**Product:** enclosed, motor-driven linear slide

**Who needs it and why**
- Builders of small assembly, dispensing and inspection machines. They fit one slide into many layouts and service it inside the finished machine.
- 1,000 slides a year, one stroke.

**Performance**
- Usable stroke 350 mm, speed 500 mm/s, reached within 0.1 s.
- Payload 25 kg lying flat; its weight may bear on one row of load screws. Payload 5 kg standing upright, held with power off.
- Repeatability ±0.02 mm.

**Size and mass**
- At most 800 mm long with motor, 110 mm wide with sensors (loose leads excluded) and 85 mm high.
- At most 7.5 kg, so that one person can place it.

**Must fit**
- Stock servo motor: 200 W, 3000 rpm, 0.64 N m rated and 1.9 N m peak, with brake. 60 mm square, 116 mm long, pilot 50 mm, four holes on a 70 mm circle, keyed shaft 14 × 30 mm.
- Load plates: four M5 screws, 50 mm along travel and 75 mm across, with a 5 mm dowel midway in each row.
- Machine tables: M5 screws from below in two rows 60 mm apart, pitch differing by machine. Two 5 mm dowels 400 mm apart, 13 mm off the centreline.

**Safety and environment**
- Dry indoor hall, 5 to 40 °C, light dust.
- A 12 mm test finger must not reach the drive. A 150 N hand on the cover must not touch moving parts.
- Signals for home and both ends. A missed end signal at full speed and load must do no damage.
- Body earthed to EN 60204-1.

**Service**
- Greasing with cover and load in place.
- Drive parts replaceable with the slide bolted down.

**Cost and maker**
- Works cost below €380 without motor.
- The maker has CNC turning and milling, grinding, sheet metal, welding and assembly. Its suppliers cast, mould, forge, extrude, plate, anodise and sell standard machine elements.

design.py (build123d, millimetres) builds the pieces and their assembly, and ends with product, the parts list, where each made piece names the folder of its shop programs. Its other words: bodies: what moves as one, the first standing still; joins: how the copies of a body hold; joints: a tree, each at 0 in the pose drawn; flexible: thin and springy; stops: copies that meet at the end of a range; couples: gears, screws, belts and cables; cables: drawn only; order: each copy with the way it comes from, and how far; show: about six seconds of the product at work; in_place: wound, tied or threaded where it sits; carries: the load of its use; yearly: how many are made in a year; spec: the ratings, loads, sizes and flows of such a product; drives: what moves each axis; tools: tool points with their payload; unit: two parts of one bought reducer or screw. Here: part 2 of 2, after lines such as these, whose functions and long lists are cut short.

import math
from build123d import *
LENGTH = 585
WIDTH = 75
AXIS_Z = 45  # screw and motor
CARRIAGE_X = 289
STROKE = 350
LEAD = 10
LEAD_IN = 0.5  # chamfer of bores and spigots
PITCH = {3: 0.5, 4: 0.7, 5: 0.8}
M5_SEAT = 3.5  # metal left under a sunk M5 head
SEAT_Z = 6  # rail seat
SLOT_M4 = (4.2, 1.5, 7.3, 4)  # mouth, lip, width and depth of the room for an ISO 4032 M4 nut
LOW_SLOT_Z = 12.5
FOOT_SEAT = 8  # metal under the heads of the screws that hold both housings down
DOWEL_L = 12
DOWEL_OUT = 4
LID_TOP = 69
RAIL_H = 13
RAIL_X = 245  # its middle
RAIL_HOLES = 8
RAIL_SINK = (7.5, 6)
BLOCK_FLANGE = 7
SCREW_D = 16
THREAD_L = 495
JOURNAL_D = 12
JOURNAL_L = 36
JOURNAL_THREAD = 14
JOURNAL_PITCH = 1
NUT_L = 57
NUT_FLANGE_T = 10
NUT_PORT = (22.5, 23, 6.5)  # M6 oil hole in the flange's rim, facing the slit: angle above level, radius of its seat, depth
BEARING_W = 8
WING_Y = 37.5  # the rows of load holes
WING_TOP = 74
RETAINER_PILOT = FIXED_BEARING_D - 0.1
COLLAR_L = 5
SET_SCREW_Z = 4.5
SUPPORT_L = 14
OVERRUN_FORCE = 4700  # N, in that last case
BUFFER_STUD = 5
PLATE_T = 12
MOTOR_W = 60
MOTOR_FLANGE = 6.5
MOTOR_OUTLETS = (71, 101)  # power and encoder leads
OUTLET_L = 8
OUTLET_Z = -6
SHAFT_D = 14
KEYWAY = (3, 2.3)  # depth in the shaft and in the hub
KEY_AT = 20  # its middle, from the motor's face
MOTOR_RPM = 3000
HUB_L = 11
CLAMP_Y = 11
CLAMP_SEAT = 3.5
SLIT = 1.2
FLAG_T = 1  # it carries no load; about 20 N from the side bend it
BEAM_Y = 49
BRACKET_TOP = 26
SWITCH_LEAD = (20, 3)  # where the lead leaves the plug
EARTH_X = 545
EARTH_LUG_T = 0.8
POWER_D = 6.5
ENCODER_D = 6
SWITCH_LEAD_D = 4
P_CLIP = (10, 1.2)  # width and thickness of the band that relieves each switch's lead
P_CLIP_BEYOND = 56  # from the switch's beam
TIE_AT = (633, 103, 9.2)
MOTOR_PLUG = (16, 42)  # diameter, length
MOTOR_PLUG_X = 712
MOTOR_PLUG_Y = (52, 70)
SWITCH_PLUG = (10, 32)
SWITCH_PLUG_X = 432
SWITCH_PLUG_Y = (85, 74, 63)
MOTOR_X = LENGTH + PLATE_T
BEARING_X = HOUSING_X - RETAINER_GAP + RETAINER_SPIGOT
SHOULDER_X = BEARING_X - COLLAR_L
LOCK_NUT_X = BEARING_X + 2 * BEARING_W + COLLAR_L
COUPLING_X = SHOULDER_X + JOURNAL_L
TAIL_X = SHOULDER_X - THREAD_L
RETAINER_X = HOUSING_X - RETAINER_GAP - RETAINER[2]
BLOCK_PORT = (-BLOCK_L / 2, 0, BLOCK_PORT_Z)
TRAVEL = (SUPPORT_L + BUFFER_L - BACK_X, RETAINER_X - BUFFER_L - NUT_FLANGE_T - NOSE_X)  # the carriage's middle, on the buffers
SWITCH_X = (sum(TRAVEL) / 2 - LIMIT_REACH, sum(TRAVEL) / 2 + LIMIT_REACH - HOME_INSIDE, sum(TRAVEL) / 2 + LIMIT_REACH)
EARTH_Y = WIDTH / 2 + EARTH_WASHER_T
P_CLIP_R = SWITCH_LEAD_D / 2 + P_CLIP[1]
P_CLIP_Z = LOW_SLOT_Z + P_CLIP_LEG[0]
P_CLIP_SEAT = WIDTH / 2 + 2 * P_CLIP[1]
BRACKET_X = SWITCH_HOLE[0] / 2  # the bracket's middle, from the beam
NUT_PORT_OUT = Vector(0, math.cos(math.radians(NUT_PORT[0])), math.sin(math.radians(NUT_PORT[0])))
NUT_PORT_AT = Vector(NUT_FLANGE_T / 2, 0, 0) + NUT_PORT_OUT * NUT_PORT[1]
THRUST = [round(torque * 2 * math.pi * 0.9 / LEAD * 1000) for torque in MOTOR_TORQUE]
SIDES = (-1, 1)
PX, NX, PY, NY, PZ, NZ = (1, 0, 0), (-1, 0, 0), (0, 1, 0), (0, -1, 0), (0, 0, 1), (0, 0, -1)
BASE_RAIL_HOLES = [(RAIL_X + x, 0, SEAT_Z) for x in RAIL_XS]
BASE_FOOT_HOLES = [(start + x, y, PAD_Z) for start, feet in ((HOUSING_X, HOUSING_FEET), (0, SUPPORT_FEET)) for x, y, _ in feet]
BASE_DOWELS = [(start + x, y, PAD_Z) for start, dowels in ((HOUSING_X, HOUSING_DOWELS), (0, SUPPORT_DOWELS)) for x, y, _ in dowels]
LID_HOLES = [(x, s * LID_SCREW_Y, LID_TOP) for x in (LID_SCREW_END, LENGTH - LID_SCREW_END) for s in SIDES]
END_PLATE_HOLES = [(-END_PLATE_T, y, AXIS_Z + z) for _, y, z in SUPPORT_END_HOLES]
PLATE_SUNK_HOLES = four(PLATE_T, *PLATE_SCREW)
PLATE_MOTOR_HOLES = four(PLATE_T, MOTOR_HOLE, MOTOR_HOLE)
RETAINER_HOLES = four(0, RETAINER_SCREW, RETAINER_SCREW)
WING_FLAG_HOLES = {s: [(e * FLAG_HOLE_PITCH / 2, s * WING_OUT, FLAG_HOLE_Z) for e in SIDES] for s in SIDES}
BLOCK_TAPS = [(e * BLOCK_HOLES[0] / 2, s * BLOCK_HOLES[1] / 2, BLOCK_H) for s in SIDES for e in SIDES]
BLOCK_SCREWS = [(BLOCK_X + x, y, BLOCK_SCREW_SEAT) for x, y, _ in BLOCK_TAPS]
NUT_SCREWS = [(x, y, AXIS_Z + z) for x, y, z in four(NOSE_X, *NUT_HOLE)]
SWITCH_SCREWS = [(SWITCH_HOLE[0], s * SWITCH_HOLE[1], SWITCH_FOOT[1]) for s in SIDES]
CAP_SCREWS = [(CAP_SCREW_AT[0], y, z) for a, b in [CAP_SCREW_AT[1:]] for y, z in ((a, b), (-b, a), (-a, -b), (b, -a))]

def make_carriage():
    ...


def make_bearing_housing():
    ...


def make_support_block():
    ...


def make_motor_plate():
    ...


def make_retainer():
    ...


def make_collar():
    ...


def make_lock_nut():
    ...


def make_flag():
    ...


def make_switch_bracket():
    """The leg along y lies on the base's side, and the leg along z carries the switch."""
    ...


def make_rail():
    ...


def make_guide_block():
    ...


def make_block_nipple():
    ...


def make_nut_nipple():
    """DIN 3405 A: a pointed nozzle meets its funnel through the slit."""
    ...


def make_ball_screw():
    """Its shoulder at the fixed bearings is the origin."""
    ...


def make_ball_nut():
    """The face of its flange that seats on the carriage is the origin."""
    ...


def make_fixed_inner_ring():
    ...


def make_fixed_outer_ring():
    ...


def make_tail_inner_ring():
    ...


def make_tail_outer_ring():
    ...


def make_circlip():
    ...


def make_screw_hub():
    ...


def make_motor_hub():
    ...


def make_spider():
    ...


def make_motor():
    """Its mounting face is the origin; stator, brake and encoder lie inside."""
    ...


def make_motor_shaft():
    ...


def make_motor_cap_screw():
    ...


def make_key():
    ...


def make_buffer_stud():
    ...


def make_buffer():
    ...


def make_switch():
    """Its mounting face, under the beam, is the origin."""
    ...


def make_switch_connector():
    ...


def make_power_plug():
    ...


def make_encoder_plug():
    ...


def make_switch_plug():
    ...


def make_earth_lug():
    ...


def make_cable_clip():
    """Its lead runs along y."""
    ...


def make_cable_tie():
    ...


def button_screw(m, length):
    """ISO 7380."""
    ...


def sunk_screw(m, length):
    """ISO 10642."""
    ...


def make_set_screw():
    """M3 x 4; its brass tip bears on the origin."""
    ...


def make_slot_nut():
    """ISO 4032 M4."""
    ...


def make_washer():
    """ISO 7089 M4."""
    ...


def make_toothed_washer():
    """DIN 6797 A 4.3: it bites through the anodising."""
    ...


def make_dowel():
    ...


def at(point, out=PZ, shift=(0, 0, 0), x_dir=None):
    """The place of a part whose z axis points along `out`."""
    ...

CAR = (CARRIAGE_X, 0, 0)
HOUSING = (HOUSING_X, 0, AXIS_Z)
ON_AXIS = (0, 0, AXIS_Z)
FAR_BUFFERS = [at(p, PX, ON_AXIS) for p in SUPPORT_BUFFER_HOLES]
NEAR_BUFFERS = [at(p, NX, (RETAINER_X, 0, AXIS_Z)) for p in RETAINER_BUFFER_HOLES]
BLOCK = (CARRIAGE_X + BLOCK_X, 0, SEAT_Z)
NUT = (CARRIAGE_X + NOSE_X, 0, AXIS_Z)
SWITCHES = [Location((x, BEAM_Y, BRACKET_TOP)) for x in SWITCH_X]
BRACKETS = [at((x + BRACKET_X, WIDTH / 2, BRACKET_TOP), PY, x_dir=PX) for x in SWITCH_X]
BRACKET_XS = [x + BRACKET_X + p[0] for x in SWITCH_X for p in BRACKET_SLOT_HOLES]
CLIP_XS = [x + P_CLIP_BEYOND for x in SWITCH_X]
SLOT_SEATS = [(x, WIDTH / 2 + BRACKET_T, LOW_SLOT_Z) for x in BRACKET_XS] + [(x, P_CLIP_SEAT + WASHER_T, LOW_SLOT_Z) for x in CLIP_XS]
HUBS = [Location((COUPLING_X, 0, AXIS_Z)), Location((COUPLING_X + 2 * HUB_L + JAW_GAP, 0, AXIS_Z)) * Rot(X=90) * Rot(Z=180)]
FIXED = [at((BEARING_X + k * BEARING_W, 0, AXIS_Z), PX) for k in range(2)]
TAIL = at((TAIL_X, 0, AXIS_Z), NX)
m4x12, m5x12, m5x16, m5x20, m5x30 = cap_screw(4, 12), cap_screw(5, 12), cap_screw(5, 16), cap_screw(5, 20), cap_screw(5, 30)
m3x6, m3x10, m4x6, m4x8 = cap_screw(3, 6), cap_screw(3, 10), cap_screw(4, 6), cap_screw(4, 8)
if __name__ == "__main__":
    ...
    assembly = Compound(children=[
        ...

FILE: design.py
        Location((LENGTH, 0, AXIS_Z)) * make_motor_plate(),  # Motor plate-1
        Location(HOUSING) * make_bearing_housing(),  # Bearing housing-1
        Location(ON_AXIS) * make_support_block(),  # Support block-1
        Location((RETAINER_X, 0, AXIS_Z)) * make_retainer(),  # Retainer-1
        Location(CAR) * make_carriage(),  # Carriage-1
        Location(CAR) * make_flag(),  # Flag-1
        *[at((x, 0, AXIS_Z), PX) * make_collar() for x in (SHOULDER_X, LOCK_NUT_X - COLLAR_L)],  # Collar
        at((LOCK_NUT_X, 0, AXIS_Z), PX, x_dir=PY) * make_lock_nut(),  # Lock nut-1
        *[place * make_switch_bracket() for place in BRACKETS],  # Switch bracket
        Location((RAIL_X, 0, SEAT_Z)) * make_rail(),  # Rail-1
        Location(BLOCK) * make_guide_block(),  # Guide block-1
        at(BLOCK_PORT, NX, BLOCK) * make_block_nipple(),  # Block nipple-1
        Location((SHOULDER_X, 0, AXIS_Z)) * make_ball_screw(),  # Ball screw-1
        Location(NUT) * make_ball_nut(),  # Ball nut-1
        at(NUT_PORT_AT, NUT_PORT_OUT, NUT, x_dir=PX) * make_nut_nipple(),  # Nut nipple-1
        *[place * make_fixed_inner_ring() for place in FIXED],  # Fixed bearing inner ring
        *[place * make_fixed_outer_ring() for place in FIXED],  # Fixed bearing outer ring
        TAIL * make_tail_inner_ring(),  # Tail bearing inner ring-1
        TAIL * make_tail_outer_ring(),  # Tail bearing outer ring-1
        at((TAIL_X - BEARING_W, 0, AXIS_Z), NX) * make_circlip(),  # Circlip-1
        at((LOCK_NUT_X + SET_SCREW_Z, 0, AXIS_Z + JOURNAL_D / 2)) * make_set_screw(),  # Set screw-1
        HUBS[0] * make_screw_hub(),  # Screw hub-1
        HUBS[1] * make_motor_hub(),  # Motor hub-1
        Location((COUPLING_X + HUB_L, 0, AXIS_Z)) * make_spider(),  # Spider-1
        *[place * Location((HUB_L / 2, CLAMP_Y, CLAMP_SEAT)) * m3x10 for place in HUBS],  # Clamp screw
        Location((MOTOR_X, 0, AXIS_Z)) * make_motor(),  # Motor-1
        Location((MOTOR_X, 0, AXIS_Z)) * make_motor_shaft(),  # Motor shaft-1
        *[at(p, PX, (MOTOR_X, 0, AXIS_Z)) * make_motor_cap_screw() for p in CAP_SCREWS],  # Motor cap screw
        Location((MOTOR_X - KEY_AT, 0, AXIS_Z + SHAFT_D / 2 - KEYWAY[0])) * make_key(),  # Key-1
        *[place * make_buffer_stud() for place in FAR_BUFFERS],  # Far buffer stud
        *[place * make_buffer() for place in FAR_BUFFERS],  # Far buffer
        *[place * make_buffer_stud() for place in NEAR_BUFFERS],  # Near buffer stud
        *[place * make_buffer() for place in NEAR_BUFFERS],  # Near buffer
        *[place * make_switch() for place in SWITCHES],  # Switch
        *[place * make_switch_connector() for place in SWITCHES],  # Switch connector
        *[at(p, PZ, (0, 0, DOWEL_OUT - DOWEL_L)) * make_dowel() for p in BASE_DOWELS],  # Dowel
        *[at(p, PZ, (0, 0, RAIL_H - RAIL_SINK[1])) * m4x12 for p in BASE_RAIL_HOLES],  # Rail screw
        *[at(p, PZ, (0, 0, FOOT_SEAT)) * m5x16 for p in BASE_FOOT_HOLES],  # Foot screw
        *[at(p, PX, (LENGTH - PLATE_T + M5_SEAT, 0, AXIS_Z)) * m5x12 for p in PLATE_SUNK_HOLES],  # Plate screw
        *[at(p, PX, (LENGTH + MOTOR_FLANGE, 0, AXIS_Z)) * m5x16 for p in PLATE_MOTOR_HOLES],  # Motor screw
        *[at(p, PX, (CARRIAGE_X + NUT_FLANGE_T, 0, 0)) * m5x20 for p in NUT_SCREWS],  # Nut screw
        *[at(p, PZ, CAR) * m5x30 for p in BLOCK_SCREWS],  # Block screw
        *[at(p, NX, (RETAINER_X, 0, AXIS_Z)) * sunk_screw(4, 14) for p in RETAINER_HOLES],  # Retainer screw
        *[at(p, NX) * sunk_screw(3, 8) for p in END_PLATE_HOLES],  # End plate screw
        *[at(p) * button_screw(4, 8) for p in LID_HOLES],  # Lid screw
        *[at(p, PY, (CARRIAGE_X, FLAG_T, 0)) * button_screw(3, 6) for p in WING_FLAG_HOLES[1]],  # Flag screw
        *[place * Location(p) * m3x6 for place in SWITCHES for p in SWITCH_SCREWS],  # Switch screw
        *[at((x, WIDTH / 2, P_CLIP_Z), PY, x_dir=NZ) * make_cable_clip() for x in CLIP_XS],  # Cable clip
        *[at((x, P_CLIP_SEAT, LOW_SLOT_Z), PY) * make_washer() for x in CLIP_XS],  # Washer
        *[at(p, PY) * m4x8 for p in SLOT_SEATS],  # Slot screw
        at((EARTH_X, EARTH_Y + EARTH_LUG_T, LOW_SLOT_Z), PY) * m4x6,  # Earth screw-1
        *[at((x, WIDTH / 2 - SLOT_M4[1], LOW_SLOT_Z), NY, x_dir=PX) * make_slot_nut() for x in (*BRACKET_XS, *CLIP_XS, EARTH_X)],  # Slot nut
        at((EARTH_X, WIDTH / 2, LOW_SLOT_Z), PY) * make_toothed_washer(),  # Toothed washer-1
        at((EARTH_X, EARTH_Y, LOW_SLOT_Z), PY, x_dir=PX) * make_earth_lug(),  # Earth lug-1
        Location((MOTOR_PLUG_X, MOTOR_PLUG_Y[0], MOTOR_PLUG[0] / 2)) * make_power_plug(),  # Power plug-1
        Location((MOTOR_PLUG_X, MOTOR_PLUG_Y[1], MOTOR_PLUG[0] / 2)) * make_encoder_plug(),  # Encoder plug-1
        *[Location((SWITCH_PLUG_X, y, SWITCH_PLUG[0] / 2)) * make_switch_plug() for y in SWITCH_PLUG_Y],  # Switch plug
        Location(TIE_AT) * make_cable_tie(),  # Cable tie-1
    ])


def copies(name, count):
    return [f"{name}-{k + 1}" for k in range(count)]


def put(names, way, travel):
    return {"put": [names] if isinstance(names, str) else names, "from": list(way), "travel": travel}


def thread(male, d, pitch, start, end):
    return {"male": male, "d": d, "pitch": pitch, "from": list(start), "to": list(end)}


def made(folder, material, finish):
    return {"folder": folder, "material": material, "finish": finish}


def unit(name, material, finish, grams, *threads):
    return {"bought": name, "material": material, "finish": finish, "grams": grams, **({"threads": list(threads)} if threads else {})}


def lead(d, *points, finish="black rubber"):
    """A cable on the frame through (point, direction) pairs."""
    return {"d": d, "finish": finish, "through": [["frame", list(p), list(way)] for p, way in points]}


def switch_lead(k, *approach):
    """From its switch through its clip to the coil, once round, and to its plug."""
    z = SWITCH_LEAD_D / 2 + k * (SWITCH_LEAD_D + 0.2)
    y = SWITCH_PLUG_Y[k]
    clip = [((SWITCH_X[k] + P_CLIP_BEYOND + e * P_CLIP[0] / 2, WIDTH / 2 + P_CLIP_R, P_CLIP_Z), PX) for e in SIDES]
    return lead(SWITCH_LEAD_D, ((SWITCH_X[k] + SWITCH_LEAD[0], BEAM_Y, BRACKET_TOP + SWITCH_LEAD[1]), PX), *clip, *approach,
                ((483, 102, z), (-1, 0.5, 0)), ((455, 108, z), NX), ((424, 102, z), (-1, -0.4, 0)), ((402, (y + 94) / 2, z), NY),
                ((SWITCH_PLUG_X, y, SWITCH_PLUG[0] / 2), PX))


CLEAR_ANODISED = "#e4e4e8 anodised aluminium"
SERVO = "AC servo motor 60 mm, 200 W, 220 V, 1.1 A, 3000 rpm, with 24 V brake and 17-bit encoder"
BALL_SCREW = "ball screw and nut 16 x 10, C7, thread 495 long, flange DIN 69051 B, 10.8 kN"
FIXED_BEARING = "angular contact ball bearing 7001, 12 x 28 x 8, sealed, matched pair"
COUPLING = "jaw coupling 30 x 35, clamping hubs bored 10 and 14, 7.5 N m"
STOP_BUFFER = "stop buffer 15 x 20 M4, polyurethane 90 Shore A, one stud 5 mm"
PHOTO_SWITCH = "slotted optical switch, gap 5 mm, 5-24 V, NPN 100 mA, with plug-in lead"
CLAMP_THREAD = thread(False, 3, PITCH[3], (HUB_L / 2, CLAMP_Y, -SLIT / 2), (HUB_L / 2, CLAMP_Y, -9))
STUD_THREAD = thread(True, 4, PITCH[4], (0, 0, 0), (0, 0, -BUFFER_STUD))
TIE_X, TIE_Y, TIE_Z = TIE_AT
STRAND = 3.3  # from the tie's middle to each of its four strands, across and up

product = {
    "name": "Ball screw linear module, stroke 350",
    "yearly": 1000,
    "pieces": {
        "Base": made("base", "aluminium 6063-T6", CLEAR_ANODISED),
        "Lid": made("lid", "aluminium 6063-T6", CLEAR_ANODISED),
        "End plate": made("end_plate", "aluminium 5052-H32", CLEAR_ANODISED),
        "Motor plate": made("motor_plate", "aluminium 6061-T6", CLEAR_ANODISED),
        "Bearing housing": made("bearing_housing", "aluminium 6061-T6", CLEAR_ANODISED),
        "Support block": made("support_block", "aluminium 6061-T6", "#1b1b1e anodised aluminium"),
        "Retainer": made("retainer", "steel C45", "blackened steel"),
        "Carriage": made("carriage", "aluminium 6061-T6", CLEAR_ANODISED),
        "Flag": made("flag", "stainless steel 304", "stainless steel"),
        "Collar": made("collar", "steel C45", "blackened steel"),
        "Lock nut": made("lock_nut", "steel C45", "blackened steel"),
        "Switch bracket": made("switch_bracket", "aluminium 6063-T6", CLEAR_ANODISED),
        "Rail": unit("profile rail 15 x 13, class H, 470 long, M4 holes at 60", "bearing steel", "ground steel", 610),
        # 25 kN static; 190 N m in roll, 200 N m in pitch and yaw
        "Guide block": unit("profile rail carriage 15, long, flanged, class H, light preload, 13.2 kN", "bearing steel", "ground steel", 220,
                            *[thread(False, 5, PITCH[5], (x, y, z), (x, y, z - BLOCK_FLANGE)) for x, y, z in BLOCK_TAPS],
                            thread(False, 4, PITCH[4], BLOCK_PORT, Vector(BLOCK_PORT) + Vector(PX) * 5)),
        "Block nipple": unit("miniature grease nipple M4, straight", "brass", "brass", 1.2, thread(True, 4, PITCH[4], (0, 0, 0), (0, 0, -4))),
        "Nut nipple": unit("funnel grease nipple M6, DIN 3405 A, straight", "zinc steel", "zinc steel", 1.8, thread(True, 6, 1, (0, 0, 0), (0, 0, -5.5))),
        "Ball screw": unit(BALL_SCREW, "bearing steel", "bright steel", 762, thread(True, SCREW_D, LEAD, (0, 0, 0), (-THREAD_L, 0, 0)),
                           thread(True, JOURNAL_D, JOURNAL_PITCH, (JOURNAL_L, 0, 0), (JOURNAL_L - JOURNAL_THREAD, 0, 0))),
        "Ball nut": unit(BALL_SCREW, "bearing steel", "grey steel", 241, thread(False, SCREW_D, LEAD, (NUT_FLANGE_T, 0, 0), (NUT_FLANGE_T - NUT_L, 0, 0)),
                         thread(False, 6, 1, NUT_PORT_AT, NUT_PORT_AT - NUT_PORT_OUT * NUT_PORT[2])),
        "Fixed bearing inner ring": unit(FIXED_BEARING, "bearing steel", "ground steel", 7),
        "Fixed bearing outer ring": unit(FIXED_BEARING, "bearing steel", "ground steel", 16),
        "Tail bearing inner ring": {"bought": "BEARING 6000"},
        "Tail bearing outer ring": {"bought": "BEARING 6000"},
        "Circlip": {**unit("shaft circlip DIN 471 10 x 1, groove 9.6 x 1.1", "spring steel", "blackened spring steel", 0.43), "flexible": True},
        "Set screw": unit("set screw with brass tip M3 x 4, socket 1.5", "steel, 45H", "black steel", 0.14, thread(True, 3, PITCH[3], (0, 0, 0.7), (0, 0, 4))),
        "Screw hub": unit(COUPLING, "aluminium", "aluminium", 21, CLAMP_THREAD),
        "Motor hub": unit(COUPLING, "aluminium", "aluminium", 19, CLAMP_THREAD),
        "Spider": unit(COUPLING, "TPU", "red plastic", 4),
        "Clamp screw": {"bought": "ISO4762 M3x10"},
        "Motor": unit(SERVO, "aluminium", "#2f2b33 paint", 1120),
        "Motor shaft": unit(SERVO, "steel", "bright steel", 275),
        "Motor cap screw": unit(SERVO, "steel", "zinc steel", 0.3),
        "Key": unit("parallel key DIN6885 A 5 x 5 x 16, steel C45", "steel C45", "bright steel", 2.93),
        "Far buffer stud": unit(STOP_BUFFER, "zinc steel", "zinc steel", 1.9, STUD_THREAD),
        "Far buffer": unit(STOP_BUFFER, "TPU", "black rubber", 4),
        "Near buffer stud": unit(STOP_BUFFER, "zinc steel", "zinc steel", 1.9, STUD_THREAD),
        "Near buffer": unit(STOP_BUFFER, "TPU", "black rubber", 4),
        "Switch": unit(PHOTO_SWITCH, "PBT-GF30", "black plastic", 3),
        "Switch connector": unit(PHOTO_SWITCH, "PA6", "dark grey plastic", 1),
        "Dowel": unit("hardened dowel pin 4 m6 x 12, steel, ISO 8734", "hardened steel, 60 HRC", "ground steel", 1.18),
        "Rail screw": {"bought": "ISO4762 M4x12"},
        "Foot screw": {"bought": "ISO4762 M5x16"},
        "Plate screw": {"bought": "ISO4762 M5x12"},
        "Motor screw": {"bought": "ISO4762 M5x16", "finish": "stainless steel"},
        "Nut screw": {"bought": "ISO4762 M5x20"},
        "Block screw": {"bought": "ISO4762 M5x30"},
        "Retainer screw": {"bought": "ISO10642 M4x14"},
        "End plate screw": {"bought": "ISO10642 M3x8", "finish": "stainless steel"},
        "Lid screw": {"bought": "ISO7380 M4x8", "finish": "stainless steel"},
        "Flag screw": {"bought": "ISO7380 M3x6", "finish": "stainless steel"},
        "Switch screw": {"bought": "ISO4762 M3x6"},
        "Slot screw": {"bought": "ISO4762 M4x8"},
        "Earth screw": {"bought": "ISO4762 M4x6"},
        "Washer": {"bought": "ISO7089 M4"},
        "Cable clip": {**unit("nylon P-clip 4 mm, 10 wide, M4, black", "pa6", "black plastic", 0.55), "flexible": True},
        "Slot nut": {"bought": "ISO4032 M4"},
        "Toothed washer": unit("toothed lock washer DIN 6797 A 4.3", "spring steel", "zinc steel", 0.15),
        "Earth lug": unit("crimp ring terminal M4, bare, 1.5-2.5 mm2", "copper, tinned", "tin", 0.74),
        "Power plug": unit("motor power plug, keyed, 6 pins, 250 V, 7 A", "PA6", "black plastic", 18),
        "Encoder plug": unit("encoder plug, keyed, 7 pins, 30 V", "PA6", "black plastic", 18),
        "Switch plug": unit("sensor cable plug M8, keyed, 4 pins, 30 V, 3 A", "PA6", "black plastic", 6),
        "Cable tie": {**unit("cable tie 3.6 x 140, nylon, 180 N", "pa66", "#c9a04e plastic", 0.71), "flexible": True},
    },
    "bodies": {
        "frame": ["Base-1"],
        "carriage": ["Carriage-1", "Ball nut-1", "Nut nipple-1", "Flag-1", "Guide block-1", "Block nipple-1", *copies("Nut screw", 4),
                     *copies("Block screw", 4), *copies("Flag screw", 2)],
        "screw": ["Ball screw-1", "Lock nut-1", "Set screw-1", "Circlip-1", "Tail bearing inner ring-1", "Screw hub-1", "Spider-1", "Motor hub-1", "Motor shaft-1", "Key-1",
                  *copies("Collar", 2), *copies("Fixed bearing inner ring", 2), *copies("Clamp screw", 2)],
    },
    "joins": [  # screws go in with medium thread locker, the earth screw dry
        *[[pin, "Base-1", "press"] for pin in copies("Dowel", 4)],
        ["Screw hub-1", "Ball screw-1", "clamp"],
        ["Motor hub-1", "Motor shaft-1", "clamp"],
    ],
    "joints": [
        {"name": "travel", "type": "slide", "on": "frame", "moves": "carriage", "at": [CARRIAGE_X, 0, SEAT_Z + RAIL_H], "axis": list(PX), "range": [x - CARRIAGE_X for x in TRAVEL]},  # buffer to buffer
        {"name": "screw", "type": "hinge", "on": "frame", "moves": "screw", "at": [BEARING_X + BEARING_W, 0, AXIS_Z], "axis": list(PX)},
    ],
    "stops": [
        {"joint": "travel", "at": TRAVEL[0] - CARRIAGE_X, "between": ["Carriage-1", "Far buffer-1"]},
        {"joint": "travel", "at": TRAVEL[1] - CARRIAGE_X, "between": ["Ball nut-1", "Near buffer-1"]},
    ],
    "couples": [{"follows": "screw", "drive": "travel", "ratio": -360 / LEAD, "between": ["Ball screw-1", "Ball nut-1"], "unit": True}],
    "drives": [{"joint": "travel", "by": ["Motor-1", "Motor shaft-1"], "rated": THRUST[0], "peak": THRUST[1], "speed": MOTOR_RPM / 60 * LEAD, "brake": True}],
    "tools": [{"on": "Carriage-1", "at": [CARRIAGE_X, 0, WING_TOP], "payload_kg": 25}],
    "carries": [{"on": ["Carriage-1"], "newtons": 250}],
    # Supply, from the servo drive's cabinet, which is left out:
    #   220 V three-phase from the drive, 1.1 A rated, 3.3 A peak: motor U, V, W and earth, by the power lead (6 x 0.5 mm2) and its 7 A plug
    #   24 V DC, 0.3 A, from the drive's brake output: holding brake, by the power lead's other pair
    #   5 V DC, 0.1 A, from the drive's encoder port: encoder supply and serial data, by the shielded encoder lead
    #   24 V DC, 0.1 A: far limit, home and near limit switch, each by its own lead (plus, minus, output) to an input of the drive; a limit opens when cut
    #   earth: from the lug on the base to the power plug's earth pin
    #   the cabinet holds a 6 A breaker for the drive and a 1 A fuse for the 24 V; the drive limits the motor's current and heat
    #   the cabinet's stop button opens the drive's safe-torque-off input and the brake's supply
    "cables": [
        lead(POWER_D, ((MOTOR_X + MOTOR_OUTLETS[0], MOTOR_W / 2 + OUTLET_L, AXIS_Z + OUTLET_Z), PY), ((674, 64, 29), (0.4, 1, -0.7)), ((680, 92, 15), (-0.3, 1, -0.3)), ((658, 106, 8), (-1, 0.1, -0.25)),
             ((TIE_X, TIE_Y + STRAND, TIE_Z - STRAND), NX), ((600, 112, 4), (-1, 0.2, 0)), ((576, 113, 4), (-1, -0.2, 0)), ((558, 92, 4), NY), ((580, 72, 4), PX), ((607, 88, 4), (1, 0.8, 0)),
             ((TIE_X, TIE_Y - STRAND, TIE_Z - STRAND), PX), ((670, 80, 4), (1, -1.4, 0)), ((MOTOR_PLUG_X, MOTOR_PLUG_Y[0] + 1.6, MOTOR_PLUG[0] / 2), PX)),
        lead(ENCODER_D, ((MOTOR_X + MOTOR_OUTLETS[1], MOTOR_W / 2 + OUTLET_L, AXIS_Z + OUTLET_Z), PY), ((707, 62, 28), (0.7, 1, -0.8)), ((724, 94, 9), (0.1, 1, -0.5)), ((712, 114, 9), (-1, 0.3, 0.8)),
             ((688, 116, 25), (-1, -0.15, 0)), ((660, 108, 15), (-1, -0.1, -0.3)), ((TIE_X, TIE_Y + STRAND, TIE_Z + STRAND), NX), ((598, 110, 13), (-1, 0.15, 0)), ((566, 112, 12), (-1, -0.2, 0)), ((545, 91, 11), NY), ((568, 71, 11), PX),
             ((603, 88, 11), (1, 0.7, 0)), ((TIE_X, TIE_Y - STRAND, TIE_Z + STRAND), PX), ((676, 87, 10), (1, -0.8, -0.1)), ((MOTOR_PLUG_X, MOTOR_PLUG_Y[1], MOTOR_PLUG[0] / 2), PX)),
        switch_lead(0, ((190, 54, 2), PX), ((330, 54, 2), PX), ((470, 54, 2), PX), ((504, 78, 2), PY)),
        switch_lead(1, ((SWITCH_X[2] + BRACKET_X, 51, 11), (1, 0.2, -0.3)), ((478, 56, 6.2), (1, 0.2, 0)), ((504, 78, 6.2), PY)),
        switch_lead(2, ((511, 56, 16), (0, 1, -0.3)), ((504, 82, 10.4), (-0.5, 1, 0))),
        lead(3, ((EARTH_X + 12, EARTH_Y + 2, LOW_SLOT_Z), PX), ((610, 44, 2), PX), ((680, 45, 3), (1, 0.1, 0.1)), ((MOTOR_PLUG_X, MOTOR_PLUG_Y[0] - 3.3, MOTOR_PLUG[0] / 2), PX), finish="#8fb020 plastic"),
    ],
    "order": [
        {"put": ["Base-1"]},
        put(copies("Dowel", 4), PZ, 60),
        put("Rail-1", PZ, 60),
        put(copies("Rail screw", RAIL_HOLES), PZ, 60),  # one gripper presses the rail against its shoulder; 2 N m and no more, as the thread is in the aluminium floor
        {"group": "fixed end", "steps": [
            {"put": ["Bearing housing-1"]},
            put(["Fixed bearing inner ring-2", "Fixed bearing outer ring-2"], NX, 30),
            put(["Fixed bearing inner ring-1", "Fixed bearing outer ring-1"], NX, 30),
            put("Retainer-1", NX, 10),
            put(copies("Retainer screw", 4), NX, 20),
            *[put([f"Near buffer stud-{k}", f"Near buffer-{k}"], NX, 10) for k in (1, 2)]]},
        put("@fixed end", PZ, 60),
        put(copies("Foot screw", 4), PZ, 70),  # through the housing's window
        {"group": "spindle", "steps": [
            {"put": ["Ball screw-1", "Ball nut-1"]},
            put("Nut nipple-1", NUT_PORT_OUT, 10),
            put("Collar-1", PX, 60)]},
        {"put": ["@spindle"], "path": [[-80, 0, 0], [-80, 0, 50]]},
        put("Collar-2", PX, 65),
        put("Lock nut-1", PX, 60),  # against a key in the screw's tail
        put("Set screw-1", PZ, 25),
        {"group": "slide", "steps": [
            {"put": ["Guide block-1"]},  # on its keeper
            put("Block nipple-1", NX, 10),
            put("Carriage-1", PZ, 10),  # against its shoulder and rib
            put(copies("Block screw", 4), PZ, 45)]},
        put("@slide", NX, 340),  # onto the rail, and over the nut
        {"put": ["Support block-1"], "path": [[0, 0, DOWEL_OUT + LEAD_IN], [-40, 0, DOWEL_OUT + LEAD_IN]]},  # over the bare tail, then down on its dowels
        put(["Foot screw-5", "Foot screw-6"], PZ, 60),
        *[put([f"Far buffer stud-{k}", f"Far buffer-{k}"], PX, 10) for k in (1, 2)],
        put(["Tail bearing inner ring-1", "Tail bearing outer ring-1"], NX, 15),
        put("Circlip-1", NX, 10),
        put(copies("Nut screw", 4), PX, 25),  # snug; the carriage is run to and fro, and they are tightened near the motor end, where the screw centres the nut
        put(copies("Slot nut", 10), NX, 560),
        put("Motor plate-1", PX, 10),
        put(copies("Plate screw", 4), PX, 25),
        put("End plate-1", NX, 10),
        put(copies("End plate screw", 4), NX, 15),
        {"group": "motor", "steps": [
            {"put": ["Motor-1", "Motor shaft-1", *copies("Motor cap screw", 4)]},
            put("Key-1", PZ, 30),
            put(["Motor hub-1", "Spider-1", "Screw hub-1"], NX, 20),
            put("Clamp screw-2", NY, 30)]},
        put("@motor", PX, 65),
        put(copies("Motor screw", 4), PX, 130),
        put("Clamp screw-1", PZ, 35),
        put("Lid-1", PZ, 25),
        put(copies("Lid screw", 4), PZ, 20),
        put(copies("Switch bracket", 3), PY, 20),
        put("Toothed washer-1", PY, 10),
        put("Earth lug-1", PY, 10),
        put("Earth screw-1", PY, 15),
        put(copies("Cable clip", 3), PY, 10),  # each is first sprung round its lead
        put(copies("Washer", 3), PY, 10),
        put(copies("Slot screw", 9), PY, 30),
        *[put([f"Switch-{k}", f"Switch connector-{k}"], PZ, 55) for k in (1, 2, 3)],
        put(copies("Switch screw", 6), PZ, 50),
        put("Flag-1", PY, 15),
        put(copies("Flag screw", 2), PY, 15),
        put(["Power plug-1", "Encoder plug-1", *copies("Switch plug", 3)], PZ, 80),  # they are wired to their leads and laid down
        {"put": ["Cable tie-1"], "in_place": "tied"},
    ],
    "show": [
        {"move": {"travel": sum(TRAVEL) / 2 + STROKE / 2 - CARRIAGE_X}, "seconds": 1},
        {"move": {"travel": sum(TRAVEL) / 2 - STROKE / 2 - CARRIAGE_X}, "seconds": 1.8},
        {"move": {"travel": -100}, "seconds": 0.7},
        {"move": {"travel": sum(TRAVEL) / 2 + STROKE / 2 - CARRIAGE_X}, "seconds": 1.5},
        {"move": {"travel": 0}, "seconds": 1},
    ],
    "spec": {
        "grams": 6400,
        "volts": 220,
        "watts": 200,
        "mates": [["Motor plate-1", "PCD 70"]],
        "loads": [{"on": "Carriage-1", "newtons": 250, "way": list(NZ), "at": [CARRIAGE_X, WING_Y, WING_TOP]},
                  {"on": "Support block-1", "newtons": OVERRUN_FORCE, "way": list(NX), "at": [SUPPORT_L, 0, AXIS_Z]},  # a runaway into the far buffers
                  {"on": "Retainer-1", "newtons": THRUST[1], "way": list(NX), "at": [BEARING_X, 0, AXIS_Z + RETAINER_PILOT / 2 - 1]},
                  {"on": "Lid-1", "newtons": 150, "way": list(NZ), "at": [LENGTH / 3, 0, LID_TOP]}],  # a hand
    },
}
